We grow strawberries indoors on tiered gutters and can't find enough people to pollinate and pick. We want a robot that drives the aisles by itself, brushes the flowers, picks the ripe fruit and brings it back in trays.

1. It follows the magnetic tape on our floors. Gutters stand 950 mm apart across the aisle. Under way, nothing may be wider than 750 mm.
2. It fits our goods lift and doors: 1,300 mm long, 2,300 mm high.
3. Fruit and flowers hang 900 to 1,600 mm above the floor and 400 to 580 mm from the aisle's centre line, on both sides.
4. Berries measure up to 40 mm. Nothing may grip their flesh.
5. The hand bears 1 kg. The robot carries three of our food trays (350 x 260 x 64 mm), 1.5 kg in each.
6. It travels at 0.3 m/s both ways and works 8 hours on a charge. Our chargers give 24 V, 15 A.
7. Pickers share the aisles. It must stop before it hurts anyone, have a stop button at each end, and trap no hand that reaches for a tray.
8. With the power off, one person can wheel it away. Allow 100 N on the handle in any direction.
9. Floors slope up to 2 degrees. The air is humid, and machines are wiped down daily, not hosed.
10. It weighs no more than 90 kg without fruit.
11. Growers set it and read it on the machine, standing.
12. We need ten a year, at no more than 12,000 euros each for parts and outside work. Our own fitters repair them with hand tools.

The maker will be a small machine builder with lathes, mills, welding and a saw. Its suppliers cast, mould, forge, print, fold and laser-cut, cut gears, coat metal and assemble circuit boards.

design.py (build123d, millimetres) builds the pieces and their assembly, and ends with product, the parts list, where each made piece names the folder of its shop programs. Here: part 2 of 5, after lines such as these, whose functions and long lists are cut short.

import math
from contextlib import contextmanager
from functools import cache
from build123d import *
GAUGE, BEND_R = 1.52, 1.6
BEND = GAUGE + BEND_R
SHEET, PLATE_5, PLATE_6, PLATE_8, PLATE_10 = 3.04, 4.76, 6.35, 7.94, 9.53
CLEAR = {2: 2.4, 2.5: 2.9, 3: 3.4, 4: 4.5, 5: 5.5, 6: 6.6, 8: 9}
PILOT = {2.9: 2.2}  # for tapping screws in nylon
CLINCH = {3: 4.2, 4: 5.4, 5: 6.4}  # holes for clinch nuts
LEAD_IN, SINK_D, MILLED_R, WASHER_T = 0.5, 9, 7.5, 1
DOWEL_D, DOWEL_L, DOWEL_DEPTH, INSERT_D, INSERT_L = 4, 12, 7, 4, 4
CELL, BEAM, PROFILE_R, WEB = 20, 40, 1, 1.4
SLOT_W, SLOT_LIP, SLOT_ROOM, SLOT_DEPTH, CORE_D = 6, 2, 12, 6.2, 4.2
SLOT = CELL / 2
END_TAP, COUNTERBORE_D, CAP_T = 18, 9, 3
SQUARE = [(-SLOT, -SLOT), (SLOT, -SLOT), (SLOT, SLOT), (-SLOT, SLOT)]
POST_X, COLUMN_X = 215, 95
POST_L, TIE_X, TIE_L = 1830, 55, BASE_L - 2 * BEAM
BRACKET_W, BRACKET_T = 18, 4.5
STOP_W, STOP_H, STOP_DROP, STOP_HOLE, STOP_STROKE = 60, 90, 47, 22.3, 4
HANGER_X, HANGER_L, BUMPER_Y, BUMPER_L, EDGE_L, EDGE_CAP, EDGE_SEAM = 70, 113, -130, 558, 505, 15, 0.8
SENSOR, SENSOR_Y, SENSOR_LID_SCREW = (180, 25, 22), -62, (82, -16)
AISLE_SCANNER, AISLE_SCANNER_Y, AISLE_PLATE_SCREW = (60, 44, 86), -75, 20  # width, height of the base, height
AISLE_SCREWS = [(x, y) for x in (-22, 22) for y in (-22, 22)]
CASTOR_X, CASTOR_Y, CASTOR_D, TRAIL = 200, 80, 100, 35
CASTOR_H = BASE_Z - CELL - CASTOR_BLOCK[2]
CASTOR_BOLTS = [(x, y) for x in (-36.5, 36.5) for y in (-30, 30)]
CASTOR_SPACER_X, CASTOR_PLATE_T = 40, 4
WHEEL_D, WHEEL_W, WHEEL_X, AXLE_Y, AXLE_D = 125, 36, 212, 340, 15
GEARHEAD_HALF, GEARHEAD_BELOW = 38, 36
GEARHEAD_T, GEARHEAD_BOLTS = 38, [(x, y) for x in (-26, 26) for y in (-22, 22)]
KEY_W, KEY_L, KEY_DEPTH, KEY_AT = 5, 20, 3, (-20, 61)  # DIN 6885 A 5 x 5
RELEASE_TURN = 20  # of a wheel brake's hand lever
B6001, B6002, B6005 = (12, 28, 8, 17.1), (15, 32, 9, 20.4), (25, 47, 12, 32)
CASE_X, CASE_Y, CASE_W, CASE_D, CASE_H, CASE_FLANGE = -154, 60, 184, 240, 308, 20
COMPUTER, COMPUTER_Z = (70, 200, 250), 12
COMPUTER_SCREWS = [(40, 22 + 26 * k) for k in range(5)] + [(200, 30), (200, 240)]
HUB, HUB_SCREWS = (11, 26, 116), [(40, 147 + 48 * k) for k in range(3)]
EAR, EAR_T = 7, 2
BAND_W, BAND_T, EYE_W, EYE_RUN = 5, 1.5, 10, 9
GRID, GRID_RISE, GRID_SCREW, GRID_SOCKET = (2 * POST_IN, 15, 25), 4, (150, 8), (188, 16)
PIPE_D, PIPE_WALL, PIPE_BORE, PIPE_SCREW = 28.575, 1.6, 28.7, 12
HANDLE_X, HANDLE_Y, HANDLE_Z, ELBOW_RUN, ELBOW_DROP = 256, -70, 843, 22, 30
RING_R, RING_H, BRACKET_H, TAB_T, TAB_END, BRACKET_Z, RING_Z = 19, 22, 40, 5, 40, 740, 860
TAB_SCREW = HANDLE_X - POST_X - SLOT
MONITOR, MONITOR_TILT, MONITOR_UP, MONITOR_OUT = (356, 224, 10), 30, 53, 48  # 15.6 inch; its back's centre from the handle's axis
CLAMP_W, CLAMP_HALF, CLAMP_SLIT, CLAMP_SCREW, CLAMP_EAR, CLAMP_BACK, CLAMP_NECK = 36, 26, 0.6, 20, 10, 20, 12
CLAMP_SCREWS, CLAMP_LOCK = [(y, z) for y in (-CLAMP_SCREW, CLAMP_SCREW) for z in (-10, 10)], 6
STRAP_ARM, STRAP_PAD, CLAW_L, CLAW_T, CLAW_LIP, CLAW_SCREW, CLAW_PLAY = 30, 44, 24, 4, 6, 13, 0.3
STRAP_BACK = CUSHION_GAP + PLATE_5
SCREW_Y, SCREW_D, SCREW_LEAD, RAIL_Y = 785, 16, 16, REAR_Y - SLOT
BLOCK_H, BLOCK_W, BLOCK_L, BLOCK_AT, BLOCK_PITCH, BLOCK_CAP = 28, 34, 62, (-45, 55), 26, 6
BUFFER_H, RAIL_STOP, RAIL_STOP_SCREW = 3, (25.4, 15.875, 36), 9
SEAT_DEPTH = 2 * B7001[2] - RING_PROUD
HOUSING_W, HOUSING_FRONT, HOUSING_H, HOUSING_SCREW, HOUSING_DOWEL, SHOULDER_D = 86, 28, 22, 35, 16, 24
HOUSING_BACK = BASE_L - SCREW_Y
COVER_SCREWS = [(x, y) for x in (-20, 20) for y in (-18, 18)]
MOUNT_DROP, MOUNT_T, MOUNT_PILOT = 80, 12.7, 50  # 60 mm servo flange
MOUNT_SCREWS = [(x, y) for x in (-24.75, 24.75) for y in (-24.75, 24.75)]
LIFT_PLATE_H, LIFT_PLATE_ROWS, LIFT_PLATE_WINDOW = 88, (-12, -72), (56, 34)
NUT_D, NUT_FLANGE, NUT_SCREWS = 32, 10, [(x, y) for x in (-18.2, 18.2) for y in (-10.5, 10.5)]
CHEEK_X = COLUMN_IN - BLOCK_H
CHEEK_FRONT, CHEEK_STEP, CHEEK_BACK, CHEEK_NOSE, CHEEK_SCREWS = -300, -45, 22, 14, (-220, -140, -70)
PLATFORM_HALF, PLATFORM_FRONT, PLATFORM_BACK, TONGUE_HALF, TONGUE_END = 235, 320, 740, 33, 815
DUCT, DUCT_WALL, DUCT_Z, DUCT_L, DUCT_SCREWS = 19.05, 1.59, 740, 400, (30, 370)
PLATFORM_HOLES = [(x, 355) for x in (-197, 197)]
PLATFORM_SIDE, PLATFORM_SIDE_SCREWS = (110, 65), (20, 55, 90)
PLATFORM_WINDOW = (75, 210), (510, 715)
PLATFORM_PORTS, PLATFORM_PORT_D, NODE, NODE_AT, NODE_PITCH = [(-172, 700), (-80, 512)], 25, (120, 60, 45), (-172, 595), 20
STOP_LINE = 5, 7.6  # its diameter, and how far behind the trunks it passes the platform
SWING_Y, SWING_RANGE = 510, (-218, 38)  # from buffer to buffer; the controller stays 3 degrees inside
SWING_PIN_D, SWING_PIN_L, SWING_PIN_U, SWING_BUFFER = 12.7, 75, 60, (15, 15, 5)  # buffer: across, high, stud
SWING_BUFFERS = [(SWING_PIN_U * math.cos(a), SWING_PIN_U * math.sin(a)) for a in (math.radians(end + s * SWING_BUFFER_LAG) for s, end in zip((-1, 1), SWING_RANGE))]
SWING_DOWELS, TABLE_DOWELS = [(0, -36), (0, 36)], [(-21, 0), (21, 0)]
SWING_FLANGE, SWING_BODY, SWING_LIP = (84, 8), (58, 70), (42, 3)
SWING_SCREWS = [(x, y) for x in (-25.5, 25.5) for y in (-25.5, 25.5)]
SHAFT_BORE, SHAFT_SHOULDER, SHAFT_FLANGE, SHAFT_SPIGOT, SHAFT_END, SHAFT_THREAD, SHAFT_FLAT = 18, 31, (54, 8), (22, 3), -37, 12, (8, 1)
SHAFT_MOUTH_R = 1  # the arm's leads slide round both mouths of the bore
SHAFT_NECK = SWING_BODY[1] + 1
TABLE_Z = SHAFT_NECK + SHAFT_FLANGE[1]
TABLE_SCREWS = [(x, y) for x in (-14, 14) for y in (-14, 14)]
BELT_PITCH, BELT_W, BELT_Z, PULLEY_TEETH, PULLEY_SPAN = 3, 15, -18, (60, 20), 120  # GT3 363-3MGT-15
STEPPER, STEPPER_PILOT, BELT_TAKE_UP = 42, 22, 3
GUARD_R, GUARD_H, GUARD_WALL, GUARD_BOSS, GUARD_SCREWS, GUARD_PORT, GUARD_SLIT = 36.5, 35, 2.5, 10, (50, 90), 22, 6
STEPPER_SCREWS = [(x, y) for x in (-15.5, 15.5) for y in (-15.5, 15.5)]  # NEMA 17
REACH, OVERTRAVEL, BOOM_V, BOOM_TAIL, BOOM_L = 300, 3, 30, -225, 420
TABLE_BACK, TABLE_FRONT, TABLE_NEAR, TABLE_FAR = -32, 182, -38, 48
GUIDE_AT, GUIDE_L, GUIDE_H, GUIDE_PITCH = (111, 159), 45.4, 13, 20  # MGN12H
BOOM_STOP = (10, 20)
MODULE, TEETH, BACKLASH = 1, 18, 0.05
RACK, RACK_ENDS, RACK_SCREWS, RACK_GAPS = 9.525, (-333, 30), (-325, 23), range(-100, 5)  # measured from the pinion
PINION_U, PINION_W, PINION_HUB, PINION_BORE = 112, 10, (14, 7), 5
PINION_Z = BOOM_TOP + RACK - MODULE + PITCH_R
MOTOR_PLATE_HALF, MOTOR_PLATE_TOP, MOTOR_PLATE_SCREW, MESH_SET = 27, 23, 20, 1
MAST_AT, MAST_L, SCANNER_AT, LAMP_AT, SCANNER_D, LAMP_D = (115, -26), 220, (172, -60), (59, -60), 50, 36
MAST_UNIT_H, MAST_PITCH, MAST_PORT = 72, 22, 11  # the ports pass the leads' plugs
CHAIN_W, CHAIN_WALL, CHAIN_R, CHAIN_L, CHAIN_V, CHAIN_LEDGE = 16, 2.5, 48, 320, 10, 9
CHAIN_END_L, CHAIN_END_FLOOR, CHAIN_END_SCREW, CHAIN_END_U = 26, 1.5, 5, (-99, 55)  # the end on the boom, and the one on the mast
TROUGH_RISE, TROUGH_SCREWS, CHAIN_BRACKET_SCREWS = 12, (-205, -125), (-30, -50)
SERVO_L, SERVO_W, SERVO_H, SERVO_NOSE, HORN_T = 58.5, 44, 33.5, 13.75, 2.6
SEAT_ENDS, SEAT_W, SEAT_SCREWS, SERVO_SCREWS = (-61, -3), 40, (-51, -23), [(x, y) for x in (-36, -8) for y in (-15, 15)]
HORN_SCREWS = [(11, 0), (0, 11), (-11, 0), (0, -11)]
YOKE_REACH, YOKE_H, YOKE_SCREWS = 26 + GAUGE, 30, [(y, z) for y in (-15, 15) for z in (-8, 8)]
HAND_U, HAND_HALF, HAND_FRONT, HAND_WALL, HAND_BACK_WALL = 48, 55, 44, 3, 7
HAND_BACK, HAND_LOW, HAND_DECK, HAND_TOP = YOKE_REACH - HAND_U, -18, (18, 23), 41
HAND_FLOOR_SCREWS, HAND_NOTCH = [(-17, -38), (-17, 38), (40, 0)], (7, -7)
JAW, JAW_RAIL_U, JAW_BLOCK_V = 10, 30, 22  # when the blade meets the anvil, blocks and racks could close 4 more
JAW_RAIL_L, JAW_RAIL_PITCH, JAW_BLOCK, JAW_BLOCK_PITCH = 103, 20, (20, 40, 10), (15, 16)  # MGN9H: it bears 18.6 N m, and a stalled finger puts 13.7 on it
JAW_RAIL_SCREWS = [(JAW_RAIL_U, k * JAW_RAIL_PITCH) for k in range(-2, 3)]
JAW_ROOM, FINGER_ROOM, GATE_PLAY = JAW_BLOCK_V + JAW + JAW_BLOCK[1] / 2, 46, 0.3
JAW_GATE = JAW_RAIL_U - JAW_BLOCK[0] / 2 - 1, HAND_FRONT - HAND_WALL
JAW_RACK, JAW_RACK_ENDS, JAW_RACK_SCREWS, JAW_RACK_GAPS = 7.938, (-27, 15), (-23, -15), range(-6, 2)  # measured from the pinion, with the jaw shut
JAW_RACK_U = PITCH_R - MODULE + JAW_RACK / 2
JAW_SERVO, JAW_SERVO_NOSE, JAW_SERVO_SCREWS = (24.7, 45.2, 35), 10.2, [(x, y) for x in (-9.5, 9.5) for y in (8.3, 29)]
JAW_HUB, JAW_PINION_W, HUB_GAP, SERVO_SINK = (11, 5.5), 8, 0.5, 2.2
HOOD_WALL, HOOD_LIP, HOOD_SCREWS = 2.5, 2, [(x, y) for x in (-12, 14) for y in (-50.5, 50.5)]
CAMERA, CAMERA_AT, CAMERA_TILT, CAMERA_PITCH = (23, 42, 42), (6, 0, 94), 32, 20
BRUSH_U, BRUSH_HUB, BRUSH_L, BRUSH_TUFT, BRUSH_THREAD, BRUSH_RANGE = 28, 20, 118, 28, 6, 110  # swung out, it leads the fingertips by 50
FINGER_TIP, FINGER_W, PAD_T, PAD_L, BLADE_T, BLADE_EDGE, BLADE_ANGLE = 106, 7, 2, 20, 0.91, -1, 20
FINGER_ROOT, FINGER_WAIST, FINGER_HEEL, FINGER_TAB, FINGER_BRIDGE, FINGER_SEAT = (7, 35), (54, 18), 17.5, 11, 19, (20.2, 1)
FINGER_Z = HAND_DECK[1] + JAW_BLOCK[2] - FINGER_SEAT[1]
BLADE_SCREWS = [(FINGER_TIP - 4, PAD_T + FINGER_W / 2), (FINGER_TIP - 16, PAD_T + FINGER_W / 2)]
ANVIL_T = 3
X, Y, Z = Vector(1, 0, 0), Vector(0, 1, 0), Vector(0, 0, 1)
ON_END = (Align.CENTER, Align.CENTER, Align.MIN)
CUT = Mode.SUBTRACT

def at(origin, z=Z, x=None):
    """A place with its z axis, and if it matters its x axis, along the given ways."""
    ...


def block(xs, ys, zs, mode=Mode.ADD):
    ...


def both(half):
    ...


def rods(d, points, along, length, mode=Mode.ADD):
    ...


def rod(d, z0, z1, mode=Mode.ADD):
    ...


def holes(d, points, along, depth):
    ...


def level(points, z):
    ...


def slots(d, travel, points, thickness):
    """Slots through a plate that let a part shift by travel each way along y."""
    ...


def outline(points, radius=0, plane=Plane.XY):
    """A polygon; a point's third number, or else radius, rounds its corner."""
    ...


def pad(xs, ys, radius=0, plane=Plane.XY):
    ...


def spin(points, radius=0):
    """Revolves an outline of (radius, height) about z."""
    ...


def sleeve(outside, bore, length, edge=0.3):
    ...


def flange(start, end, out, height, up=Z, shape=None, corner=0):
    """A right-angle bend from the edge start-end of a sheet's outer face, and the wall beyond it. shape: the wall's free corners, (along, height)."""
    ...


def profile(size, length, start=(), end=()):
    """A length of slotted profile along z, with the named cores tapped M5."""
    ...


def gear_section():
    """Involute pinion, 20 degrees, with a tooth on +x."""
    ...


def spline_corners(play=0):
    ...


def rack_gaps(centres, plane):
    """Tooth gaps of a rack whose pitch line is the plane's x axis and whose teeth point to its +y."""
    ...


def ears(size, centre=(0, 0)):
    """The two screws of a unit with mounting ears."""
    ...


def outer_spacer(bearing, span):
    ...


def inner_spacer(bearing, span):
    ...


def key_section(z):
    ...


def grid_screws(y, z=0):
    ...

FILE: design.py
def pipe_holder(bores, height):
    """Rings for upright pipes, and a tab that lies on the post's front; the first bore is the origin."""
    front, r = bores[-1] - RING_R, RING_R
    with BuildPart() as part:
        extrude(outline([(-r, front, r - 1), (r, front, r - 1), (r, r, r - 1), (-r, r, 1)]), height / 2, both=True)
        extrude(outline([(-TAB_END, r - TAB_T, 1), (-r, r - TAB_T, MILLED_R), (-r, r - TAB_T - 8), (2 - r, r - TAB_T - 8), (2 - r, r), (-TAB_END, r, 1)]), RING_H / 2, both=True)
        holes(PIPE_BORE, [(0, y, -height / 2) for y in bores], Z, height)
        chamfer([e for e in part.edges().filter_by(GeomType.CIRCLE) if e.is_closed], LEAD_IN)
        holes(5, [(r, y, 0) for y in bores], -X, r)
        holes(CLEAR[5], [(-TAB_SCREW, r, 0)], -Y, TAB_T)
    return part.part


def make_handle_bracket():
    return pipe_holder((0, HANDLE_Y + RING_R), BRACKET_H)


def make_handle_ring():
    return pipe_holder((0,), RING_H)


def make_display_clamp():
    """The handle's axis is z; x points at the display."""
    reach, near = MONITOR_OUT - STRAP_BACK, CLAMP_SLIT / 2
    with BuildPart() as part:
        extrude(pad((near, reach), both(CLAMP_HALF), 2), CLAMP_W / 2, both=True)
        rod(PIPE_D, -CLAMP_W / 2, CLAMP_W / 2, CUT)
        holes(5, [(near, y, z) for y, z in CLAMP_SCREWS], X, 14)
        holes(5, [(CLAMP_LOCK, CLAMP_HALF, 0)], -Y, CLAMP_HALF)
        holes(4, [(reach, y, 0) for y in both(CLAMP_NECK)], -X, 12)
    return part.part


def make_display_clamp_cap():
    near = -CLAMP_SLIT / 2
    side = [(near, CLAMP_HALF, 2), (near - CLAMP_BACK, CLAMP_HALF, 1)]
    with BuildPart() as part:
        extrude(outline(side + [(x, -y, r) for x, y, r in side[::-1]]), CLAMP_W / 2, both=True)
        rod(PIPE_D, -CLAMP_W / 2, CLAMP_W / 2, CUT)
        holes(CLEAR[5], [(near, y, z) for y, z in CLAMP_SCREWS], -X, CLAMP_BACK)
        holes(COUNTERBORE_D, [(near - CLAMP_BACK, y, z) for y, z in CLAMP_SCREWS], X, CLAMP_BACK - CLAMP_EAR - 4)
    return part.part


def claw_screws():
    return [(s * (MONITOR[0] / 2 - CLAW_SCREW), -s * (MONITOR[1] / 2 - CLAW_SCREW)) for s in (-1, 1)]


def make_display_strap():
    """The display's centre is over the origin, and its cushions lie on z = 0."""
    x, y = MONITOR[0] / 2, MONITOR[1] / 2
    slope, foot = (y - STRAP_ARM) / x, -MONITOR_UP - CLAMP_HALF
    lower = lambda u: -STRAP_ARM - slope * u
    shape = [(-x, y), (-x, y - 2 * STRAP_ARM + 10), (-STRAP_PAD / 2, lower(-STRAP_PAD / 2) + 10), (-STRAP_PAD / 2, foot), (STRAP_PAD / 2, foot), (STRAP_PAD / 2, lower(STRAP_PAD / 2)),
             (x - STRAP_ARM, -y), (x, -y), (x, 2 * STRAP_ARM - 10 - y), (STRAP_ARM - x, y)]
    with BuildPart() as part:
        extrude(outline(shape, 5), -PLATE_5)
        holes(4, level(claw_screws(), 0), -Z, PLATE_5)
        with Locations(*[(0, -MONITOR_UP + v, 0) for v in both(CLAMP_NECK)]):
            CounterSinkHole(CLEAR[4] / 2, SINK_D / 2, PLATE_5, 90)
    return part.part


def make_display_claw():
    """Hooks over the display's lower right corner, which is the origin."""
    low, high, far = -STRAP_BACK - CLAW_T, MONITOR[2] + CLAW_T, 2 * CLAW_L
    with BuildPart() as part:
        extrude(outline([(-CLAW_L, -CLAW_T, 2), (CLAW_T, -CLAW_T, 8), (CLAW_T, CLAW_L, 2), (-CLAW_L, CLAW_L, 10)], plane=Plane.XY.offset(low)), high - low)
        extrude(outline([(-far, -CLAW_PLAY), (CLAW_PLAY, -CLAW_PLAY, 5), (CLAW_PLAY, far), (-far, far)], plane=Plane.XY.offset(-STRAP_BACK)), STRAP_BACK + MONITOR[2], mode=CUT)
        extrude(pad((-far, -CLAW_LIP), (CLAW_LIP, far), 3), high, mode=CUT)
        holes(CLEAR[4], [(-CLAW_SCREW, CLAW_SCREW, low)], Z, CLAW_T)
    return part.part


# ---------------------------------------------------------------- lift

def make_rail_stop():
    with BuildPart() as part:
        block((0, RAIL_STOP[0]), both(RAIL_STOP[1] / 2), both(RAIL_STOP[2] / 2))
        holes(CLEAR[5], [(0, 0, z) for z in both(RAIL_STOP_SCREW)], X, RAIL_STOP[0])
    return part.part


def make_cable_duct():
    with BuildPart() as part:
        block(both(DUCT / 2), (0, DUCT), (0, DUCT_L))
        block(both(DUCT / 2 - DUCT_WALL), (DUCT_WALL, DUCT), (0, DUCT_L), CUT)
        holes(CLEAR[5], [(0, 0, z) for z in DUCT_SCREWS], Y, DUCT_WALL)
    return part.part


def make_lift_plate():
    """Spans the columns' backs; the bearing housing's face is at y = 0."""
    half, (wide, high), middle = COLUMN_X + BEAM / 2, LIFT_PLATE_WINDOW, -LIFT_PLATE_H / 2
    with BuildPart() as part:
        extrude(pad(both(half), (-LIFT_PLATE_H, 0), 3), PLATE_6)
        extrude(pad(both(wide / 2), (middle - high / 2, middle + high / 2), 5), PLATE_6, mode=CUT)
        holes(CLEAR[5], [(x, y, 0) for x in both(COLUMN_X + SLOT) for y in LIFT_PLATE_ROWS], Z, PLATE_6)
        for d, half in ((CLEAR[5], HOUSING_SCREW), (DOWEL_D, HOUSING_DOWEL)):
            holes(d, [(x, y, 0) for x in both(half) for y in (-HOUSING_H / 2, MOUNT_T / 2 - MOUNT_DROP)], Z, PLATE_6)
    return part.part


def make_screw_housing():
    with BuildPart() as part:
        extrude(pad(both(HOUSING_W / 2), (-HOUSING_FRONT, HOUSING_BACK), 2), -HOUSING_H)
        rod(B6001[1], -SEAT_DEPTH, 0, CUT)
        chamfer([e for e in part.edges().filter_by(GeomType.CIRCLE) if e.is_closed and abs(e.center().Z) < 0.1], LEAD_IN)
        rod(SHOULDER_D, -HOUSING_H, 0, CUT)
        holes(4, level(COVER_SCREWS, 0), -Z, 10)
        holes(5, [(x, HOUSING_BACK, -HOUSING_H / 2) for x in both(HOUSING_SCREW)], -Y, 12)
        holes(DOWEL_D, [(x, HOUSING_BACK, -HOUSING_H / 2) for x in both(HOUSING_DOWEL)], -Y, DOWEL_DEPTH)
    return part.part


def make_screw_cover():
    with BuildPart() as part:
        extrude(pad(both(HOUSING_W / 2), (-HOUSING_FRONT, HOUSING_BACK - 1), 2), PLATE_6)
        rod(SHOULDER_D, 0, PLATE_6, CUT)
        holes(CLEAR[4], level(COVER_SCREWS, 0), Z, PLATE_6)
    return part.part


def make_motor_mount():
    with BuildPart() as part:
        extrude(pad(both(HOUSING_W / 2), both(HOUSING_BACK), 2), MOUNT_T)
        rod(MOUNT_PILOT, 0, MOUNT_T, CUT)
        chamfer([e for e in part.edges().filter_by(GeomType.CIRCLE) if e.is_closed], LEAD_IN)
        holes(5, level(MOUNT_SCREWS, 0), Z, MOUNT_T)
        holes(5, [(x, HOUSING_BACK, MOUNT_T / 2) for x in both(HOUSING_SCREW)], -Y, 12)
        holes(DOWEL_D, [(x, HOUSING_BACK, MOUNT_T / 2) for x in both(HOUSING_DOWEL)], -Y, DOWEL_DEPTH)
    return part.part


def block_screws():
    return [(y, z + v) for z in BLOCK_AT for y in both(BLOCK_PITCH / 2) for v in both(BLOCK_PITCH / 2)]


def make_cheek():
    """x runs aft from the rail, y up from the platform's underside."""
    low, high = BLOCK_AT[0] - BLOCK_L / 2, BLOCK_AT[1] + BLOCK_L / 2
    shape = [(CHEEK_FRONT, -CHEEK_NOSE), (CHEEK_STEP, low), (CHEEK_BACK, low), (CHEEK_BACK, high), (CHEEK_STEP, high), (CHEEK_STEP, 0), (CHEEK_FRONT, 0)]
    with BuildPart() as part:
        extrude(outline(shape, 4), PLATE_10)
        holes(CLEAR[4], level(block_screws(), 0), Z, PLATE_10)
        holes(5, [(x, 0, PLATE_10 / 2) for x in CHEEK_SCREWS], -Y, 12)
    return part.part


def platform_screws():
    return [(x, RAIL_Y + y) for x in both(CHEEK_X - PLATE_10 / 2) for y in CHEEK_SCREWS]


def make_platform():
    side = [(PLATFORM_HALF, PLATFORM_FRONT), (PLATFORM_HALF, PLATFORM_BACK), (TONGUE_HALF, PLATFORM_BACK, 3), (TONGUE_HALF, TONGUE_END)]
    motor_y = SWING_Y + PULLEY_SPAN
    with BuildPart() as part:
        extrude(outline(side + [(-p[0], *p[1:]) for p in side[::-1]], 5), PLATE_6)
        holes(CLEAR[5], level(PLATFORM_HOLES, 0), Z, PLATE_6)
        holes(CLEAR[5], level(platform_screws(), 0), Z, PLATE_6)
        extrude(pad(*PLATFORM_WINDOW, 15), PLATE_6, mode=CUT)
        for s in (-1, 1):
            holes(3, [(s * PLATFORM_HALF, PLATFORM_FRONT + y, PLATE_6 / 2) for y in PLATFORM_SIDE_SCREWS], X * -s, 8)
        holes(NUT_D + 0.4, [(0, SCREW_Y, 0)], Z, PLATE_6)
        holes(4, [(x, SCREW_Y + y, 0) for x, y in NUT_SCREWS], Z, PLATE_6)
        holes(SWING_LIP[0], [(0, SWING_Y, 0)], Z, PLATE_6)
        holes(5, [(x, SWING_Y + y, 0) for x, y in SWING_SCREWS], Z, PLATE_6)
        holes(DOWEL_D, [(x, SWING_Y + y, 0) for x, y in SWING_DOWELS], Z, PLATE_6)
        holes(5, [(x, SWING_Y + y, 0) for x, y in SWING_BUFFERS], Z, PLATE_6)
        slots(STEPPER_PILOT + 0.6, BELT_TAKE_UP, [(0, motor_y)], PLATE_6)  # the motor slides, to tension the belt
        slots(CLEAR[4], BELT_TAKE_UP, [(x, motor_y + y) for x, y in STEPPER_SCREWS], PLATE_6)
        holes(4, [(0, SWING_Y + y, 0) for y in GUARD_SCREWS], Z, PLATE_6)
        holes(PLATFORM_PORT_D, level(PLATFORM_PORTS, 0), Z, PLATE_6)
        holes(4, level(ears(NODE, NODE_AT), 0), Z, PLATE_6)
    return part.part


def make_platform_side():
    """Stands at a front corner of the platform; x runs aft, y up."""
    with BuildPart() as part:
        extrude(pad((0, PLATFORM_SIDE[0]), (-2, PLATFORM_SIDE[1]), 3), SHEET)
        holes(CLEAR[3], [(y, PLATE_6 / 2, 0) for y in PLATFORM_SIDE_SCREWS], Z, SHEET)
    return part.part


# ---------------------------------------------------------------- swing and reach

def make_swing_housing():
    (flange_d, flange_t), (body_d, high), (lip_d, lip_t), seat = SWING_FLANGE, SWING_BODY, SWING_LIP, B6005[1] / 2
    with BuildPart() as part:
        spin([(seat + LEAD_IN, 0), (flange_d / 2 - LEAD_IN, 0), (flange_d / 2, LEAD_IN), (flange_d / 2, flange_t - LEAD_IN), (flange_d / 2 - LEAD_IN, flange_t), (body_d / 2, flange_t),
              (body_d / 2, high - 1), (body_d / 2 - 1, high), (lip_d / 2, high), (lip_d / 2, high - lip_t), (seat, high - lip_t), (seat, LEAD_IN)])
        holes(CLEAR[5], level(SWING_SCREWS, 0), Z, flange_t)
        holes(DOWEL_D, level(SWING_DOWELS, 0), Z, flange_t)
    return part.part


def make_swing_outer_spacer():
    return outer_spacer(B6005, SWING_BODY[1] - SWING_LIP[1])


def make_swing_inner_spacer():
    return inner_spacer(B6005, SWING_BODY[1] - SWING_LIP[1])


def make_swing_shaft():
    r, bore, seat, top = B6005[0] / 2, SHAFT_BORE / 2, SWING_BODY[1] - SWING_LIP[1], TABLE_Z + SHAFT_SPIGOT[1]
    with BuildPart() as part:  # thread M25 x 1.5 for locknut KMK5
        spin([(bore, SHAFT_END), (r - 1, SHAFT_END), (r, SHAFT_END + 1), (r, seat), (SHAFT_SHOULDER / 2, seat), (SHAFT_SHOULDER / 2, SHAFT_NECK), (SHAFT_FLANGE[0] / 2, SHAFT_NECK),
              (SHAFT_FLANGE[0] / 2, TABLE_Z), (SHAFT_SPIGOT[0] / 2, TABLE_Z), (SHAFT_SPIGOT[0] / 2, top - LEAD_IN), (SHAFT_SPIGOT[0] / 2 - LEAD_IN, top), (bore, top)])
        fillet(part.edges().filter_by(GeomType.CIRCLE).group_by(SortBy.RADIUS)[0], SHAFT_MOUTH_R)
        holes(5, level(TABLE_SCREWS, TABLE_Z), -Z, SHAFT_FLANGE[1])
        holes(DOWEL_D, level(TABLE_DOWELS, TABLE_Z), -Z, SHAFT_FLANGE[1])
        block((r - SHAFT_FLAT[1], r), both(r), (BELT_Z - SHAFT_FLAT[0] / 2, BELT_Z + SHAFT_FLAT[0] / 2), CUT)
    return part.part


def make_belt_guard():
    """Its rim lies on the platform's underside; the swing axis is the origin. The slit lets it off the cables."""
    bosses = [(0, y, -GUARD_H) for y in GUARD_SCREWS]
    with BuildPart() as part:
        for inset, mode in ((0, Mode.ADD), (GUARD_WALL, CUT)):
            with BuildSketch():
                with Locations((0, PULLEY_SPAN / 2)):
                    SlotCenterToCenter(PULLEY_SPAN, 2 * (GUARD_R - inset), rotation=90)
            extrude(amount=inset - GUARD_H, mode=mode)
        rods(GUARD_BOSS, bosses, Z, GUARD_H)
        holes(CLEAR[4], bosses, Z, GUARD_H)
        rod(GUARD_PORT, -GUARD_H, 0, CUT)
        block(both(GUARD_SLIT / 2), (-GUARD_R, 0), (-GUARD_H, 0), CUT)
    return part.part


def guide_screws():
    return [(u + a, BOOM_V + b) for u in GUIDE_AT for a in both(GUIDE_PITCH / 2) for b in both(GUIDE_PITCH / 2)]


def make_table():
    shape = [(TABLE_BACK, TABLE_BACK, 20), (MAST_AT[0] - 40, TABLE_NEAR, 20), (MAST_AT[0] + 20, TABLE_NEAR), (TABLE_FRONT, SLOT), (TABLE_FRONT, TABLE_FAR, 3), (TABLE_BACK, TABLE_FAR, 20)]
    with BuildPart() as part:
        extrude(outline(shape, 8), PLATE_8)
        rod(SHAFT_SPIGOT[0] + 0.3, 0, PLATE_8, CUT)
        holes(CLEAR[5], level(TABLE_SCREWS + [MAST_AT], 0), Z, PLATE_8)
        holes(DOWEL_D, level(TABLE_DOWELS, 0), Z, PLATE_8)
        holes(CLEAR[6], [(SWING_PIN_U, 0, 0)], Z, PLATE_8)
        holes(CLEAR[3], level(guide_screws(), 0), Z, PLATE_8)
        holes(4, [(PINION_U + u, TABLE_FAR, PLATE_8 / 2) for u in both(MOTOR_PLATE_SCREW)], -Y, 10)
    return part.part


def make_swing_stop_pin():
    with BuildPart() as part:
        rod(SWING_PIN_D, 0, SWING_PIN_L)
        holes(6, [(0, 0, SWING_PIN_L)], -Z, 15)
    return part.part


def make_reach_motor_plate():
    foot = TABLE_Z - PINION_Z
    with BuildPart() as part:
        extrude(pad(both(MOTOR_PLATE_HALF), (foot - 4, MOTOR_PLATE_TOP), 3), PLATE_5)
        rod(STEPPER_PILOT + 0.3, 0, PLATE_5, CUT)
        holes(CLEAR[3], level(STEPPER_SCREWS, 0), Z, PLATE_5)
        slots(CLEAR[4], MESH_SET, [(u, foot + PLATE_8 / 2) for u in both(MOTOR_PLATE_SCREW)], PLATE_5)  # to set the pinion's mesh
    return part.part


def make_reach_pinion():
    with BuildPart() as part:
        extrude(gear_section(), PINION_W)
        rod(PINION_HUB[0], PINION_W, PINION_W + PINION_HUB[1])
        rod(PINION_BORE, 0, PINION_W + PINION_HUB[1], CUT)
        holes(3, [(-PINION_HUB[0] / 2, 0, PINION_W + PINION_HUB[1] / 2)], X, PINION_HUB[0] / 2)
    return part.part


def make_boom():
    with BuildPart() as part:
        profile(CELL, BOOM_L)
    return part.part


def make_rack():
    with BuildPart() as part:
        block(RACK_ENDS, both(RACK / 2), (0, RACK))
        extrude(rack_gaps([k * math.pi * MODULE for k in RACK_GAPS], Plane((0, 0, RACK - MODULE), x_dir=X, z_dir=-Y)), RACK, both=True, mode=CUT)
        holes(CLEAR[4], [(u, 0, 0) for u in RACK_SCREWS], Z, RACK)
    return part.part


def make_boom_stop():
    with BuildPart() as part:
        block(both(BOOM_STOP[0] / 2), both(BOOM_STOP[1] / 2), (0, PLATE_6))
        rod(CLEAR[3], 0, PLATE_6, CUT)
    return part.part


def make_mast():
    with BuildPart() as part:
        profile(CELL, MAST_L, [(0, 0)], [(0, 0)])
    return part.part


def chain_ledge(start, end, middle, reach):
    """The flange that a chain end is screwed to; its top is y = 0, and the chain's middle lies reach from the sheet's back."""
    flange((end, -BEND, 0), (start, -BEND, 0), Y, reach + CHAIN_LEDGE, corner=2)
    holes(CLINCH[3], [(middle + u, 0, reach) for u in both(CHAIN_END_SCREW)], -Y, GAUGE)

def make_chain_trough():
    """Lies on the boom's side, and carries the chain's lower run."""
    front = CHAIN_END_U[0] + CHAIN_END_L / 2
    with BuildPart() as part:
        block((BOOM_TAIL, front), (-TROUGH_RISE - CHAIN_LEDGE, -BEND), (0, GAUGE))
        chain_ledge(BOOM_TAIL, front, CHAIN_END_U[0], BOOM_V - SLOT - CHAIN_V)
        holes(CLEAR[4], [(u, -TROUGH_RISE, 0) for u in TROUGH_SCREWS], Z, GAUGE)
    return part.part


def make_chain_bracket():
    """Lies on the mast's side; x runs back from the mast."""
    middle, top, low = MAST_AT[0] - CHAIN_END_U[1], CHAIN_BRACKET_SCREWS[0] + SLOT, CHAIN_BRACKET_SCREWS[1] - SLOT
    near, far = (middle + u for u in both(CHAIN_END_L / 2))
    with BuildPart() as part:
        extrude(outline([(-SLOT, low, 3), (SLOT, low, 3), (far, top, 3), (far, -BEND), (near, -BEND), (near, top, 5), (-SLOT, top, 3)]), GAUGE)
        chain_ledge(near, far, middle, CHAIN_V - MAST_AT[1] - SLOT)
        holes(CLEAR[4], [(0, z, 0) for z in CHAIN_BRACKET_SCREWS], Z, GAUGE)
    return part.part


def mast_screws(centre):
    return [(centre[0] + u, centre[1]) for u in both(MAST_PITCH / 2)]


def make_mast_plate():
    r, v = SCANNER_D / 2, SCANNER_AT[1]
    shape = [(LAMP_AT[0] - r, v - r, 20), (SCANNER_AT[0] + r, v - r, 24), (SCANNER_AT[0] + r, v + r, 20), (MAST_AT[0] + 14, MAST_AT[1] + 12), (MAST_AT[0] - 14, MAST_AT[1] + 12), (LAMP_AT[0] - r, v + r, 20)]
    with BuildPart() as part:
        extrude(outline(shape, 10), SHEET)
        holes(CLEAR[5], [(*MAST_AT, 0)], Z, SHEET)
        holes(CLEAR[3], level(mast_screws(SCANNER_AT) + mast_screws(LAMP_AT), 0), Z, SHEET)
        holes(MAST_PORT, level([SCANNER_AT, LAMP_AT], 0), Z, SHEET)
    return part.part


# ---------------------------------------------------------------- wrist and hand

def make_wrist_seat():
    with BuildPart() as part:
        extrude(pad(SEAT_ENDS, both(SEAT_W / 2), 3), PLATE_5)
        holes(CLEAR[2.5], level(SERVO_SCREWS, 0), Z, PLATE_5)
        with Locations(*[(u, 0, PLATE_5) for u in SEAT_SCREWS]):
            CounterSinkHole(CLEAR[4] / 2, SINK_D / 2, PLATE_5, 90)
    return part.part


def make_yoke():
    """Lies on its web; the legs reach up to the wrist's axis."""
    outside, b = SERVO_W / 2 + HORN_T + GAUGE, YOKE_H / 2
    a = outside - BEND
    with BuildPart() as part:
        block(both(a), both(b), (0, GAUGE))
        for s in (-1, 1):
            flange((s * a, -s * b, 0), (s * a, s * b, 0), X * s, YOKE_REACH + b, corner=b - 1)
            holes(CLEAR[2.5], [(s * outside, y, YOKE_REACH + z) for y, z in HORN_SCREWS], X * -s, GAUGE)
            holes(8, [(s * outside, 0, YOKE_REACH)], X * -s, GAUGE)
        holes(CLEAR[3], level(YOKE_SCREWS, 0), Z, GAUGE)
    return part.part


JAW_SERVO_AT = at((0, 0, HAND_DECK[0]), -Z, X)
BRUSH_SERVO_AT = at((BRUSH_U, HAND_HALF - HAND_WALL, 0), -Y, Z)
CAMERA_SEAT = Pos(*CAMERA_AT) * Rot(0, CAMERA_TILT, 0)


def spots(place, points):
    return [(place * Pos(*p)).position for p in points]


def hand_outline(z):
    return pad((HAND_BACK, HAND_FRONT), both(HAND_HALF), 3, Plane.XY.offset(z))


def make_hand_body():
    """The jaw pinion's axis is the origin. The servos hang in a bay under the deck; gears and guide lie in a tray over it, which keeps what they shed off the fruit."""
    front, side = HAND_FRONT - HAND_WALL, HAND_HALF - HAND_WALL
    jaw_screws = spots(JAW_SERVO_AT, level(JAW_SERVO_SCREWS, HAND_DECK[0] - HAND_DECK[1]))
    with BuildPart() as part:
        extrude(hand_outline(HAND_LOW), HAND_TOP - HAND_LOW)
        block((HAND_BACK + HAND_BACK_WALL, front), both(side), (HAND_LOW, HAND_DECK[0]), CUT)
        block((HAND_BACK + HAND_WALL, front), both(FINGER_ROOM), (HAND_DECK[1], HAND_TOP), CUT)
        block(JAW_GATE, (-HAND_HALF, JAW_ROOM), (HAND_DECK[1], HAND_TOP), CUT)  # open at one side, where the blocks slide onto the rail once it is screwed down
        block((front, HAND_FRONT), both(FINGER_ROOM), (FINGER_Z - 1, HAND_TOP), CUT)
        block(both(HAND_NOTCH[0] / 2), (-HAND_HALF, -side), (HAND_LOW, HAND_NOTCH[1]), CUT)  # the servos' lead is laid in, and the floor shuts it in
        rods(HAND_BACK_WALL, level(HAND_FLOOR_SCREWS[2:], HAND_LOW), Z, HAND_DECK[0] - HAND_LOW)
        holes(JAW_HUB[0] + 2, [JAW_SERVO_AT.position], Z, HAND_DECK[1] - HAND_DECK[0])
        holes(CLEAR[2], jaw_screws, -Z, HAND_DECK[1] - HAND_DECK[0])
        holes(4.4, jaw_screws, -Z, SERVO_SINK)
        holes(JAW_HUB[0] + 2, [BRUSH_SERVO_AT.position], Y, HAND_WALL)
        holes(CLEAR[2], spots(BRUSH_SERVO_AT, level(JAW_SERVO_SCREWS, 0)), Y, HAND_WALL)
        holes(INSERT_D, level(JAW_RAIL_SCREWS, HAND_DECK[1]), -Z, HAND_DECK[1] - HAND_DECK[0])
        holes(INSERT_D, [(HAND_BACK, y, z) for y, z in YOKE_SCREWS], X, HAND_BACK_WALL)
        holes(PILOT[2.9], level(HOOD_SCREWS, HAND_TOP), -Z, 10)
        holes(PILOT[2.9], level(HAND_FLOOR_SCREWS, HAND_LOW), Z, 10)
    return part.part


def make_hand_floor():
    with BuildPart() as part:
        extrude(hand_outline(0), GAUGE)
        holes(CLEAR[3], level(HAND_FLOOR_SCREWS, 0), Z, GAUGE)
    return part.part


def make_hand_hood():
    """Shuts the gear tray and the blocks' gate, and carries the camera on a stand."""
    under = -CAMERA[2] / 2 - 0.5
    stand = spots(CAMERA_SEAT, [(CAMERA[0], 0, under), (0, 0, under), (0, 0, 7), (-HAND_WALL, 0, 7), (-HAND_WALL, 0, under - HAND_WALL)])
    with BuildPart() as part:
        extrude(hand_outline(HAND_TOP), HOOD_WALL)
        block((HAND_FRONT - HAND_WALL, HAND_FRONT), both(FINGER_ROOM - GATE_PLAY), (HAND_TOP - HOOD_LIP, HAND_TOP))
        block((JAW_GATE[0] + GATE_PLAY, JAW_GATE[1] - GATE_PLAY), (-HAND_HALF, -JAW_ROOM - GATE_PLAY), (HAND_DECK[1] + GATE_PLAY, HAND_TOP))
        extrude(outline([(p.X, p.Z) for p in stand] + [(HAND_BACK, HAND_TOP), (stand[0].X, HAND_TOP)], plane=Plane.XZ), CAMERA_PITCH / 2 + 6, both=True)
        holes(CLEAR[3], level(HOOD_SCREWS, HAND_TOP), Z, HOOD_WALL)
        holes(CLEAR[3], spots(CAMERA_SEAT, [(0, y, 0) for y in both(CAMERA_PITCH / 2)]), stand[3] - stand[2], HAND_WALL)
    return part.part


def make_jaw_pinion():
    top = JAW_PINION_W + JAW_HUB[1]
    with BuildPart() as part:
        extrude(gear_section(), JAW_PINION_W)
        rod(JAW_HUB[0], JAW_PINION_W, top)
        extrude(outline(spline_corners()), top, mode=CUT)
    return part.part


def make_brush_hub():
    top = JAW_PINION_W + JAW_HUB[1]
    with BuildPart() as part:
        rod(BRUSH_HUB, 0, JAW_PINION_W)
        rod(JAW_HUB[0], JAW_PINION_W, top)
        extrude(outline(spline_corners()), top, mode=CUT)
        holes(4, [(BRUSH_HUB / 2, 0, JAW_PINION_W / 2)], -X, BRUSH_HUB / 2)
    return part.part


def make_jaw_rack():
    gaps = [JAW + k * math.pi * MODULE for k in JAW_RACK_GAPS]
    with BuildPart() as part:
        block(JAW_RACK_ENDS, both(JAW_RACK / 2), (0, JAW_RACK))
        extrude(rack_gaps(gaps, Plane((0, 0, JAW_RACK - MODULE), x_dir=X, z_dir=-Y)), JAW_RACK, both=True, mode=CUT)
        holes(3, [(u, -JAW_RACK / 2, JAW_RACK / 2) for u in JAW_RACK_SCREWS], Y, JAW_RACK)
    return part.part


def finger_screws(side):
    """Those into the guide block, and those into the rack. side: 1 the blade's finger, -1 the anvil's."""
    return ([(JAW_RAIL_U + u, v - side * JAW_BLOCK_V) for u in both(JAW_BLOCK_PITCH[0] / 2) for v in both(JAW_BLOCK_PITCH[1] / 2)],
            [(-side * JAW_RACK_U, side * v) for v in JAW_RACK_SCREWS])


def finger(side, tail):
    """Lies on its back, with the jaw shut; the pinion's axis is the origin. The groove clears the guide block by 0.1 a side; four screws hold 13 N m by friction, and the rated cut asks 4.7."""
    (near, far), knee, (wide, deep) = FINGER_ROOT, FINGER_TIP - PAD_L - 2, FINGER_SEAT
    shape = [*tail, (FINGER_HEEL, near), (knee - 6, near), (knee, PAD_T), (FINGER_TIP, PAD_T, 0.5), (FINGER_TIP, PAD_T + FINGER_W), (knee + 6, PAD_T + FINGER_W),
             (knee - 4, near + FINGER_W), (*FINGER_WAIST, 8), (HAND_FRONT, far)]
    with BuildPart() as part:
        extrude(outline([(u, -side * v, *r) for u, v, *r in shape], 1), PLATE_6)
        block((JAW_RAIL_U - wide / 2, JAW_RAIL_U + wide / 2), both(far), (PLATE_6 - deep, PLATE_6), CUT)
        holes(CLEAR[3], level(sum(finger_screws(side), []), 0), Z, PLATE_6)
        holes(2.5, [(u, -side * v, 0) for u, v in BLADE_SCREWS], Z, PLATE_6)
    return part.part


def make_finger():
    """Carries the blade. Its tail reaches round the tip of the front rack to the rear one."""
    back, teeth = (u - JAW_RACK_U for u in both(JAW_RACK / 2))
    return finger(1, [(back, FINGER_ROOT[1]), (back, FINGER_TAB), (teeth, FINGER_TAB), (teeth, FINGER_BRIDGE), (FINGER_HEEL, FINGER_BRIDGE)])


def make_anvil_finger():
    teeth = JAW_RACK_U - JAW_RACK / 2
    return finger(-1, [(teeth, FINGER_ROOT[1]), (teeth, FINGER_TAB)])


def make_finger_pad():
    with BuildPart() as part:
        block(both(PAD_L / 2 - 1), both(PLATE_6 / 2 - 0.2), (0, PAD_T))
    return part.part


def make_blade():
    run = BLADE_T / math.tan(math.radians(BLADE_ANGLE))
    with BuildPart() as part:
        block((FINGER_TIP - PAD_L, FINGER_TIP), (BLADE_EDGE, PAD_T + FINGER_W), (0, BLADE_T))
        extrude(outline([(BLADE_EDGE, 0), (BLADE_EDGE + run, BLADE_T), (BLADE_EDGE, BLADE_T)], plane=Plane.YZ), FINGER_TIP, mode=CUT)
        holes(CLEAR[2.5], level(BLADE_SCREWS, 0), Z, BLADE_T)
    return part.part


def make_blade_spacer():
    """Lifts the blade's edge to the middle of the anvil's face."""
    with BuildPart() as part:
        extrude(pad((FINGER_TIP - PAD_L, FINGER_TIP), (PAD_T, PAD_T + FINGER_W), 1), GAUGE)
        holes(CLEAR[2.5], level(BLADE_SCREWS, 0), Z, GAUGE)
    return part.part


def make_anvil():
    with BuildPart() as part:
        block((FINGER_TIP - PAD_L, FINGER_TIP), (-PAD_T - FINGER_W - 1, BLADE_EDGE), (0, ANVIL_T))
        holes(CLEAR[2.5], [(u, -v, 0) for u, v in BLADE_SCREWS], Z, ANVIL_T)
    return part.part


# ---------------------------------------------------------------- standard parts

HEADS = {"ISO4762": {2: (3.8, 2), 2.5: (4.5, 2.5), 3: (5.5, 3), 4: (7, 4), 5: (8.5, 5), 6: (10, 6), 8: (13, 8)},
         "ISO7380": {2.5: (4.7, 1.4), 3: (5.7, 1.65), 4: (7.6, 2.2), 5: (9.5, 2.75)},
         "ISO10642": {4: (8.96, 2.48)}, "TAPPING": {2.9: (5.5, 2.4)}, "ISO4026": {3: (3, 0), 5: (5, 0)}}
SCREW_KINDS = {"Cap": "ISO4762", "Button": "ISO7380", "Flat": "ISO10642", "Tapping": "TAPPING", "Set": "ISO4026"}
THREAD_PITCH = {2: 0.4, 2.5: 0.45, 3: 0.5, 4: 0.7, 5: 0.8, 6: 1, 8: 1.25}


def screw(kind, d, length):
    (head, high), r, tip = HEADS[kind][d], d / 2, min(0.12 * d, 0.6)
    point = [(0, -length), (0.1 * d, -length), (r, 0.8 * d - length)] if kind == "TAPPING" else [(0, -length), (r - tip, -length), (r, tip - length)]
    top = {"ISO4762": [(r, 0), (head / 2, 0), (head / 2, 0.9 * high), (head / 2 - 0.1 * high, high), (0, high)],
           "ISO7380": [(r, 0), (head / 2, 0), (head / 2, 0.2 * high), (0.38 * head, 0.7 * high), (0.22 * head, high), (0, high)],
           "TAPPING": [(r, 0), (head / 2, 0), (head / 2, 0.55 * high), (0.33 * head, high), (0, high)],
           "ISO10642": [(r, -high), (head / 2, 0), (0, 0)], "ISO4026": [(r, 0), (0, 0)]}[kind]
    with BuildPart() as part:
        spin(point + top)
        with BuildSketch(Plane.XY.offset(top[-1][1])):
            if kind == "TAPPING":
                Rectangle(0.55 * head, 0.12 * head)
                Rectangle(0.12 * head, 0.55 * head)
            else:
                RegularPolygon({"ISO4762": 0.4, "ISO4026": 0.25}.get(kind, 0.3) * d, 6, major_radius=False)
        extrude(amount=-0.4 * d, mode=CUT)
    return part.part


def slot_nut(d):
    side = [(SLOT_W / 2 - 0.1, -0.8), (SLOT_W / 2 - 0.1, -SLOT_LIP), (5, -SLOT_LIP), (5, -3.4), (3.6, -5.2)]
    with BuildPart() as part:
        extrude(outline(side + [(-y, z) for y, z in side[::-1]], plane=Plane.YZ), 5, both=True)
        rods(1.6, [(3.8, 0, side[-1][1])], -Z, SLOT_DEPTH + side[-1][1])  # the sprung ball that keeps it in place, drawn as a pin
        rod(d, -6, 0, CUT)
    return part.part


def hexagon(flats, z0, z1):
    with BuildSketch(Plane.XY.offset(z0)) as sketch:
        RegularPolygon(flats / 2, 6, major_radius=False)
    extrude(sketch.sketch, z1 - z0)


def nut(bore, flats, high, nose, nose_z):
    with BuildPart() as part:
        hexagon(flats, 0, high)
        if nose:
            rod(nose, *nose_z)
        rod(bore, -20, 20, CUT)
    return part.part


def clinch_nut(d, outside, high):
    with BuildPart() as part:
        rod(outside, 0, high)
        rod(CLINCH[d], -0.9, 0)
        rod(d, -1, high, CUT)
    return part.part


def make_swing_locknut():
    with BuildPart() as part:
        rod(38, 0, 9)
        rod(B6005[0], 0, 9, CUT)
        with Locations((0, 0, 4.5)):
            with PolarLocations(19, 4):
                Box(4, 5, 9, mode=CUT)
    return part.part


def foam(size):
    with BuildPart() as part:
        Box(*size, align=ON_END)
    return part.part


def tie_centre(bundle):
    """Where the cables lie, from the tie's screw; they run along y."""
    return bundle / 2 + BAND_T + EYE_RUN, 0, bundle / 2 + BAND_T


def cable_tie(bundle):
    x, _, z = tie_centre(bundle)
    with BuildPart() as part:
        rod(EYE_W, 0, BAND_T)
        block((0, x), both(BAND_W / 2), (0, BAND_T - 0.2))
        rods(bundle + 2 * BAND_T - 0.2, [(x, -BAND_W / 2, z)], Y, BAND_W)
        holes(bundle, [(x, -BAND_W / 2, z)], Y, BAND_W)
        rod(CLEAR[4], 0, BAND_T, CUT)
    return part.part


def inner_ring(bearing):
    return sleeve(bearing[3], bearing[0], bearing[2], 0)


def outer_ring(bearing):
    return sleeve(bearing[1], bearing[3] + 0.1, bearing[2], 0.3)


def make_e_clip():
    with BuildPart() as part:
        rod(16, 0, 1)
        rod(8, 0, 1, CUT)
        block((0, 8), both(3.3), (0, 1), CUT)
    return part.part


def make_key():
    with BuildPart() as part:
        extrude(key_section(0), KEY_W)
    return part.part


def make_buffer():
    with BuildPart() as part:
        spin([(0, 0), (5, 0), (4.2, -BUFFER_H), (0, -BUFFER_H)])
    return part.part


def make_swing_buffer():
    with BuildPart() as part:
        rod(SWING_BUFFER[0], 0, SWING_BUFFER[1])
        rod(5, -SWING_BUFFER[2], 0)
    return part.part


def make_dowel():
    with BuildPart() as part:
        rod(DOWEL_D, 0, DOWEL_L)
        chamfer(part.edges().filter_by(GeomType.CIRCLE), 0.4)
    return part.part


def make_insert():
    with BuildPart() as part:
        rod(INSERT_D, -INSERT_L, 0)
        rod(3, -INSERT_L, 0, CUT)
    return part.part


def end_cap(size):
    with BuildPart() as part:
        extrude(pad(both(size / 2), both(size / 2), PROFILE_R), CAP_T)
        rods(CORE_D + 0.3, level(SQUARE if size == BEAM else [(0, 0)], 0), -Z, 2)
    return part.part


def make_pipe_cap():
    plug = PIPE_D / 2 - PIPE_WALL + 0.25
    with BuildPart() as part:
        spin([(0, CAP_T), (PIPE_D / 2 - 1.5, CAP_T), (PIPE_D / 2 - 0.1, 1.5), (PIPE_D / 2 - 0.1, 0), (plug, 0), (plug, -7), (plug - 1, -8), (plug - 2, -8), (plug - 2, 0), (0, 0)])
    return part.part


def corner_bracket(legs, hollow=0):
    """One leg lies on z = 0, the other on x = 0; hollow: how far the webs' edge curves in."""
    long, high, screw_at = legs
    a, b = Vector(long, BRACKET_T), Vector(BRACKET_T, high)
    with BuildPart() as part:
        with BuildSketch(Plane.XZ):
            with BuildLine():
                Polyline(b, (0, high), (0, 0), (long, 0), a)
                SagittaArc(a, b, hollow) if hollow else Line(a, b)
            make_face()
        extrude(amount=BRACKET_W / 2, both=True)
        block((BRACKET_T, long), both(BRACKET_W / 2 - 3), (BRACKET_T, high), CUT)
        holes(CLEAR[5], [(screw_at, 0, 0)], Z, BRACKET_T)
        holes(CLEAR[5], [(0, 0, screw_at)], X, BRACKET_T)
    return part.part


def grommet(hole, sheet, bore, gripped=0):
    """Lies in a sheet from z = 0 down; with no bore, a blanking plug, or a grip for the two trunks and the stop line."""
    r = hole / 2
    with BuildPart() as part:
        spin([(bore / 2, 1), (r + 1.5, 1), (r + 2, 0), (r, 0), (r, -sheet), (r + 0.6, -sheet), (r - 0.5, -sheet - 2), (bore / 2, -sheet - 2)])
        if gripped:
            holes(gripped, [(x, 0, 1) for x in both(gripped / 2 + 0.5)], -Z, sheet + 3)
            holes(STOP_LINE[0], [(0, STOP_LINE[1], 1)], -Z, sheet + 3)
        elif not bore:
            revolve(pad((r / 2, r / 2 + 1), (0.4, 1), plane=Plane.XZ), Axis.Z, mode=CUT)  # the ring along which its middle is pierced
    return part.part


def make_eye_bolt():
    with BuildPart() as part:
        rod(5, -5.5, 0)
        spin([(0, 0), (8, 0), (8, 3), (5, 7), (0, 7)])
        with Locations(at((0, 0, 17), Y)):
            Torus(9.5, 2.8)
    return part.part


# Body, its length, nose, and the angles of its keys: a plug fits only the socket of its own code
PLUGS = {"Small plug": (9, 18, 6, (0, 60)), "Large plug": (14, 28, 10, (0, 60)), "Large plug B": (14, 28, 10, (0, 120)), "Power plug": (22, 40, 16, (0, 60)), "Servo plug": (6, 8, 4, (0, 90)),
         "Wrist plug": (10, 18, 7, (0, 90)), "USB plug": (11, 18, 8.3, ()), "Aerial plug": (9, 18, 6.4, ()),
         **{f"Small plug {code}": (9, 18, 6, (0, 80 + 20 * k)) for k, code in enumerate("BCDEF")}}
PLUG_DEPTH, USB_BODY_T, USB_NOSE_T = 5, 6.5, 2.4  # USB type C


def flat_plug(wide, thick, length):
    with BuildSketch() as sketch:
        SlotOverall(wide, thick, rotation=90)
    extrude(sketch.sketch, length)


def plug_nose(name):
    _, _, nose, keys = PLUGS[name]
    if name == "USB plug":
        flat_plug(nose, USB_NOSE_T, -PLUG_DEPTH)
    else:
        rod(nose, -PLUG_DEPTH, 0)
    for angle in keys:
        with Locations(Rot(0, 0, angle)):
            block((0, nose / 2 + 0.7), both(0.6), (-PLUG_DEPTH, 0))


def plug_body(name):
    d, length, _, _ = PLUGS[name]
    with BuildPart() as part:
        if name == "USB plug":
            flat_plug(d, USB_BODY_T, length)
        else:
            spin([(0, 0), (d / 2, 0), (d / 2, 0.6 * length), (0.38 * d, length), (0, length)])
        plug_nose(name)
    return part.part


def with_sockets(shape, sockets):
    for name, point, out in sockets:
        with BuildPart() as hollow:
            plug_nose(name)
        shape -= at(point, out) * hollow.part
    return shape


# ---------------------------------------------------------------- bought units

def make_castor_plate():
    with BuildPart() as part:
        extrude(pad(both(45), both(40), 6), -CASTOR_PLATE_T)
        holes(CLEAR[8], level(CASTOR_BOLTS, 0), -Z, CASTOR_PLATE_T)
        spin([(0, -4), (24, -4), (28, -12), (6, -12), (6, -26), (12, -26), (12, -29), (0, -29)])
    return part.part


def make_castor_fork():
    hub = (-TRAIL, CASTOR_D / 2 - CASTOR_H)
    leg = [(28, -24, 0), (-30, -24, 0), (hub[0] - 14, hub[1] - 12, 10), (hub[0] + 12, hub[1] - 12, 10), (28, -42, 6)]
    with BuildPart() as part:
        spin([(6.05, -12.05), (29, -12.05), (32, -16), (32, -21), (28, -24), (6.05, -24)])
        extrude(outline(leg, plane=Plane.YZ), 28, both=True)
        block(both(25), both(60), (-CASTOR_H, -25.95), CUT)
        rod(12.1, -30, 0, CUT)
        rods(10, [(-28, *hub)], X, 56)
        for s in (-1, 1):
            rods(16, [(s * 18.1, *hub)], X * s, 11.7)
    return part.part


def wheel(d, width, hub_d, hub_w, bore, crown):
    r, w, web = d / 2, width / 2, width / 5
    side = [(bore / 2, hub_w / 2), (hub_d / 2, hub_w / 2), (hub_d / 2 + 3, web), (r - 18, web), (r - 15, w), (r, w, crown)]
    spin(side + [(p[0], -p[1], *p[2:]) for p in side[::-1]])


def make_castor_wheel():
    with BuildPart() as part:
        wheel(CASTOR_D, 30, 26, 36, 10.1, 10)
    return part.part


def keyway(z0, z1):
    block(both(KEY_W / 2), (0, AXLE_D / 2 - KEY_DEPTH + KEY_W + 0.3), (z0, z1), CUT)


def make_drive_wheel():
    with BuildPart() as part:
        wheel(WHEEL_D, WHEEL_W, 34, WHEEL_W, AXLE_D + 0.03, 5)
        keyway(*both(WHEEL_W / 2))
    return part.part


MOTOR_RISE, MOTOR_W, MOTOR_L = 42, 60, 40
RELEASE_CAM, RELEASE_W, RELEASE_Z, RELEASE_L = 40, 10, (68, 72), 135


def make_gearmotor():
    with BuildPart() as part:
        extrude(pad(both(GEARHEAD_HALF), (-GEARHEAD_BELOW, MOTOR_RISE + 34), 6), -GEARHEAD_T)
        rod(26.1, -GEARHEAD_T, 0, CUT)
        holes(5, level(GEARHEAD_BOLTS, 0), -Z, 14)
    return part.part


def make_wheel_motor():
    with BuildPart() as part:
        extrude(pad(both(MOTOR_W / 2), both(MOTOR_W / 2), 6), MOTOR_L)
    return part.part


def make_wheel_brake():
    room = RELEASE_Z[0] - 0.05, RELEASE_Z[1] + 0.05
    with BuildPart() as part:
        rod(MOTOR_W - 4, MOTOR_L, 2 * MOTOR_L)
        fillet(part.edges().group_by(Axis.Z)[-1], 3)
        rod(RELEASE_CAM + 0.1, *room, CUT)
        with Locations(Rot(0, 0, 0), Rot(0, 0, RELEASE_TURN)):
            block((-MOTOR_W, 0), both(RELEASE_W / 2 + 0.02), room, CUT)
    return part.part


def make_brake_lever():
    """Turns a cam that lifts the brake's armature and stays there, so that the cart can be wheeled without power."""
    (low, high), knee, grip = RELEASE_Z, -RELEASE_CAM, 30 - RELEASE_L
    with BuildPart() as part:
        rod(RELEASE_CAM, low, high)
        extrude(outline([(0, low), (knee, low), (grip, low - high), (grip - 2, 0), (knee - 2, high), (0, high)], plane=Plane.XZ), RELEASE_W / 2, both=True)
        rods(RELEASE_W + 4, [(-RELEASE_L, 0, 0)], X, RELEASE_L + grip + 4)
    return part.part


def make_gearmotor_output():
    with BuildPart() as part:
        spin([(AXLE_D / 2 + 0.015, 0), (10.2, 0), (10.2, -1), (13, -1), (13, -GEARHEAD_T), (AXLE_D / 2 + 0.015, -GEARHEAD_T)])
        keyway(-GEARHEAD_T, 0)
    return part.part


def eared_unit(size):
    """A boxed unit with a mounting ear at each end."""
    wide, long, high = size
    with BuildPart() as part:
        extrude(pad(both(wide / 2), both(long / 2), 2), high)
        extrude(pad(both(wide / 2 - 3), both(long / 2 + 2 * EAR), 2), EAR_T)
        holes(CLEAR[4], level(ears(size), 0), Z, EAR_T)
        block(both(wide / 2 - 4), (long / 2 - 12, long / 2), (high - 8, high), CUT)
    return part.part


def make_driver_lamp():
    with BuildPart() as part:
        block(both(5), (-1, 0), both(2))
    return part.part


def make_bumper_edge():
    skin = lambda inset, x: outline([(0, inset - 14, 1), (0, 12 - inset, 1), (inset - 26, 12 - inset, 12 - inset), (inset - 26, inset - 14, 12 - inset)], plane=Plane.YZ.offset(x))
    with BuildPart() as part:
        extrude(skin(0, 0), EDGE_L / 2, both=True)
        extrude(outline([(-6, -10, 1), (-6, 8, 1), (-22, 8, 8), (-22, -10, 8)], plane=Plane.YZ), EDGE_L / 2 - 5, both=True, mode=CUT)
        for x in both(EDGE_L / 2 - EDGE_CAP):  # the end caps' seams
            extrude(skin(0, x) - skin(EDGE_SEAM, x), EDGE_SEAM / 2, both=True, mode=CUT)
        holes(3, [(EDGE_L / 2, -14, -1)], -X, 6)
    return part.part


SENSOR_SINK = 6.5


def make_tape_sensor():
    points = [(x, 0, -SENSOR[2]) for x in both(HANGER_X)]
    with BuildPart() as part:
        extrude(pad(both(SENSOR[0] / 2), both(SENSOR[1] / 2), 2), -SENSOR[2])
        holes(CLEAR[5], points, Z, SENSOR[2])
        holes(COUNTERBORE_D, points, Z, SENSOR_SINK)
        holes(CLEAR[3], [(x, -SENSOR[1] / 2, SENSOR_LID_SCREW[1]) for x in both(SENSOR_LID_SCREW[0])], Y, 3)
    return part.part


def make_aisle_scanner():
    wide, base, high = AISLE_SCANNER
    with BuildPart() as part:
        extrude(pad(both(wide / 2), both(wide / 2), 6), base)
        spin([(0, base), (wide / 2 - 2, base), (wide / 2 - 8, high, 4), (0, high)])
        holes(3, level(AISLE_SCREWS, 0), Z, 7)
    return part.part


def make_grid_bar():
    """Stands on its back, with its beams along z. It is screwed on through its side or through its face."""
    long, wide, high = GRID
    with BuildPart() as part:
        extrude(pad(both(wide / 2), (0, high), 1, Plane.YZ), long / 2, both=True)
        for ends in ((3 - long / 2, -TIE_X), both(TIE_X - CELL), (TIE_X, long / 2 - 3)):
            block(ends, both(wide / 2 - 3), (high - 0.5, high), CUT)
        holes(CLEAR[4], grid_screws(-wide / 2), Y, wide)
        holes(CLEAR[4], [(x, 0, 0) for x in both(TIE_X - SLOT)], Z, high)
    return part.part


def make_switch_body():
    """22 mm panel switch; the panel's face is z = 0."""
    with BuildPart() as part:
        spin([(0, -38), (9.5, -38), (9.5, -16), (11, -16), (11, 0), (14.5, 0), (14.5, 8), (6.05, 8), (6.05, -STOP_STROKE - 6), (0, -STOP_STROKE - 6)])
        rod(16.2, -STOP_STROKE - 6, -2.9, CUT)
    return part.part


def make_stop_button():
    with BuildPart() as part:
        spin([(0, -6), (8, -6), (8, -2.9), (6, -2.9), (6, 8 + STOP_STROKE), (20, 8 + STOP_STROKE), (20, 22, 3), (10, 25), (0, 25)])
    return part.part


def make_switch_knob():
    with BuildPart() as part:
        rod(16, -6, -2.95)
        rod(12, -3, 8)
        rod(26, 8, 12)
        extrude(pad(both(3), both(13), 2, Plane.XY.offset(12)), 10)
    return part.part


def make_charging_socket():
    with BuildPart() as part:
        spin([(0, -38), (9.5, -38), (9.5, -16), (11, -16), (11, 0), (14.5, 0), (14.5, 3), (8, 3), (8, -12), (0, -12)])
        block((7, 9), both(1), (-12, 3), CUT)
    return part.part


def make_computer():
    thick, deep, high = COMPUTER
    y0 = (CASE_D - deep) / 2
    with BuildPart() as part:
        block((0, thick), (y0, y0 + deep), (COMPUTER_Z, COMPUTER_Z + high))
        with Locations((thick, CASE_D / 2, COMPUTER_Z + 0.7 * high)):
            with Locations(*[(0, 0, 12 * k) for k in range(-5, 6)]):
                Box(30, deep, 7, mode=CUT)
        holes(4, [(0, y, z) for y, z in COMPUTER_SCREWS + HUB_SCREWS], X, 10)
    return part.part


def make_usb_hub():
    with BuildPart() as part:
        extrude(pad(both(HUB[1] / 2), both(HUB[2] / 2), 3, Plane.YZ), -HUB[0])
        points = [(-HUB[0], 0, z - HUB_SCREWS[1][1]) for _, z in HUB_SCREWS]
        holes(CLEAR[4], points, X, HUB[0])
        holes(8, points, X, 1.5)
        with Locations(*[(-HUB[0] / 2, -HUB[1] / 2, 24 * (k - 1.5)) for k in range(4)]):  # USB type A
            Box(5, 16, 12.5, mode=CUT)
    return part.part
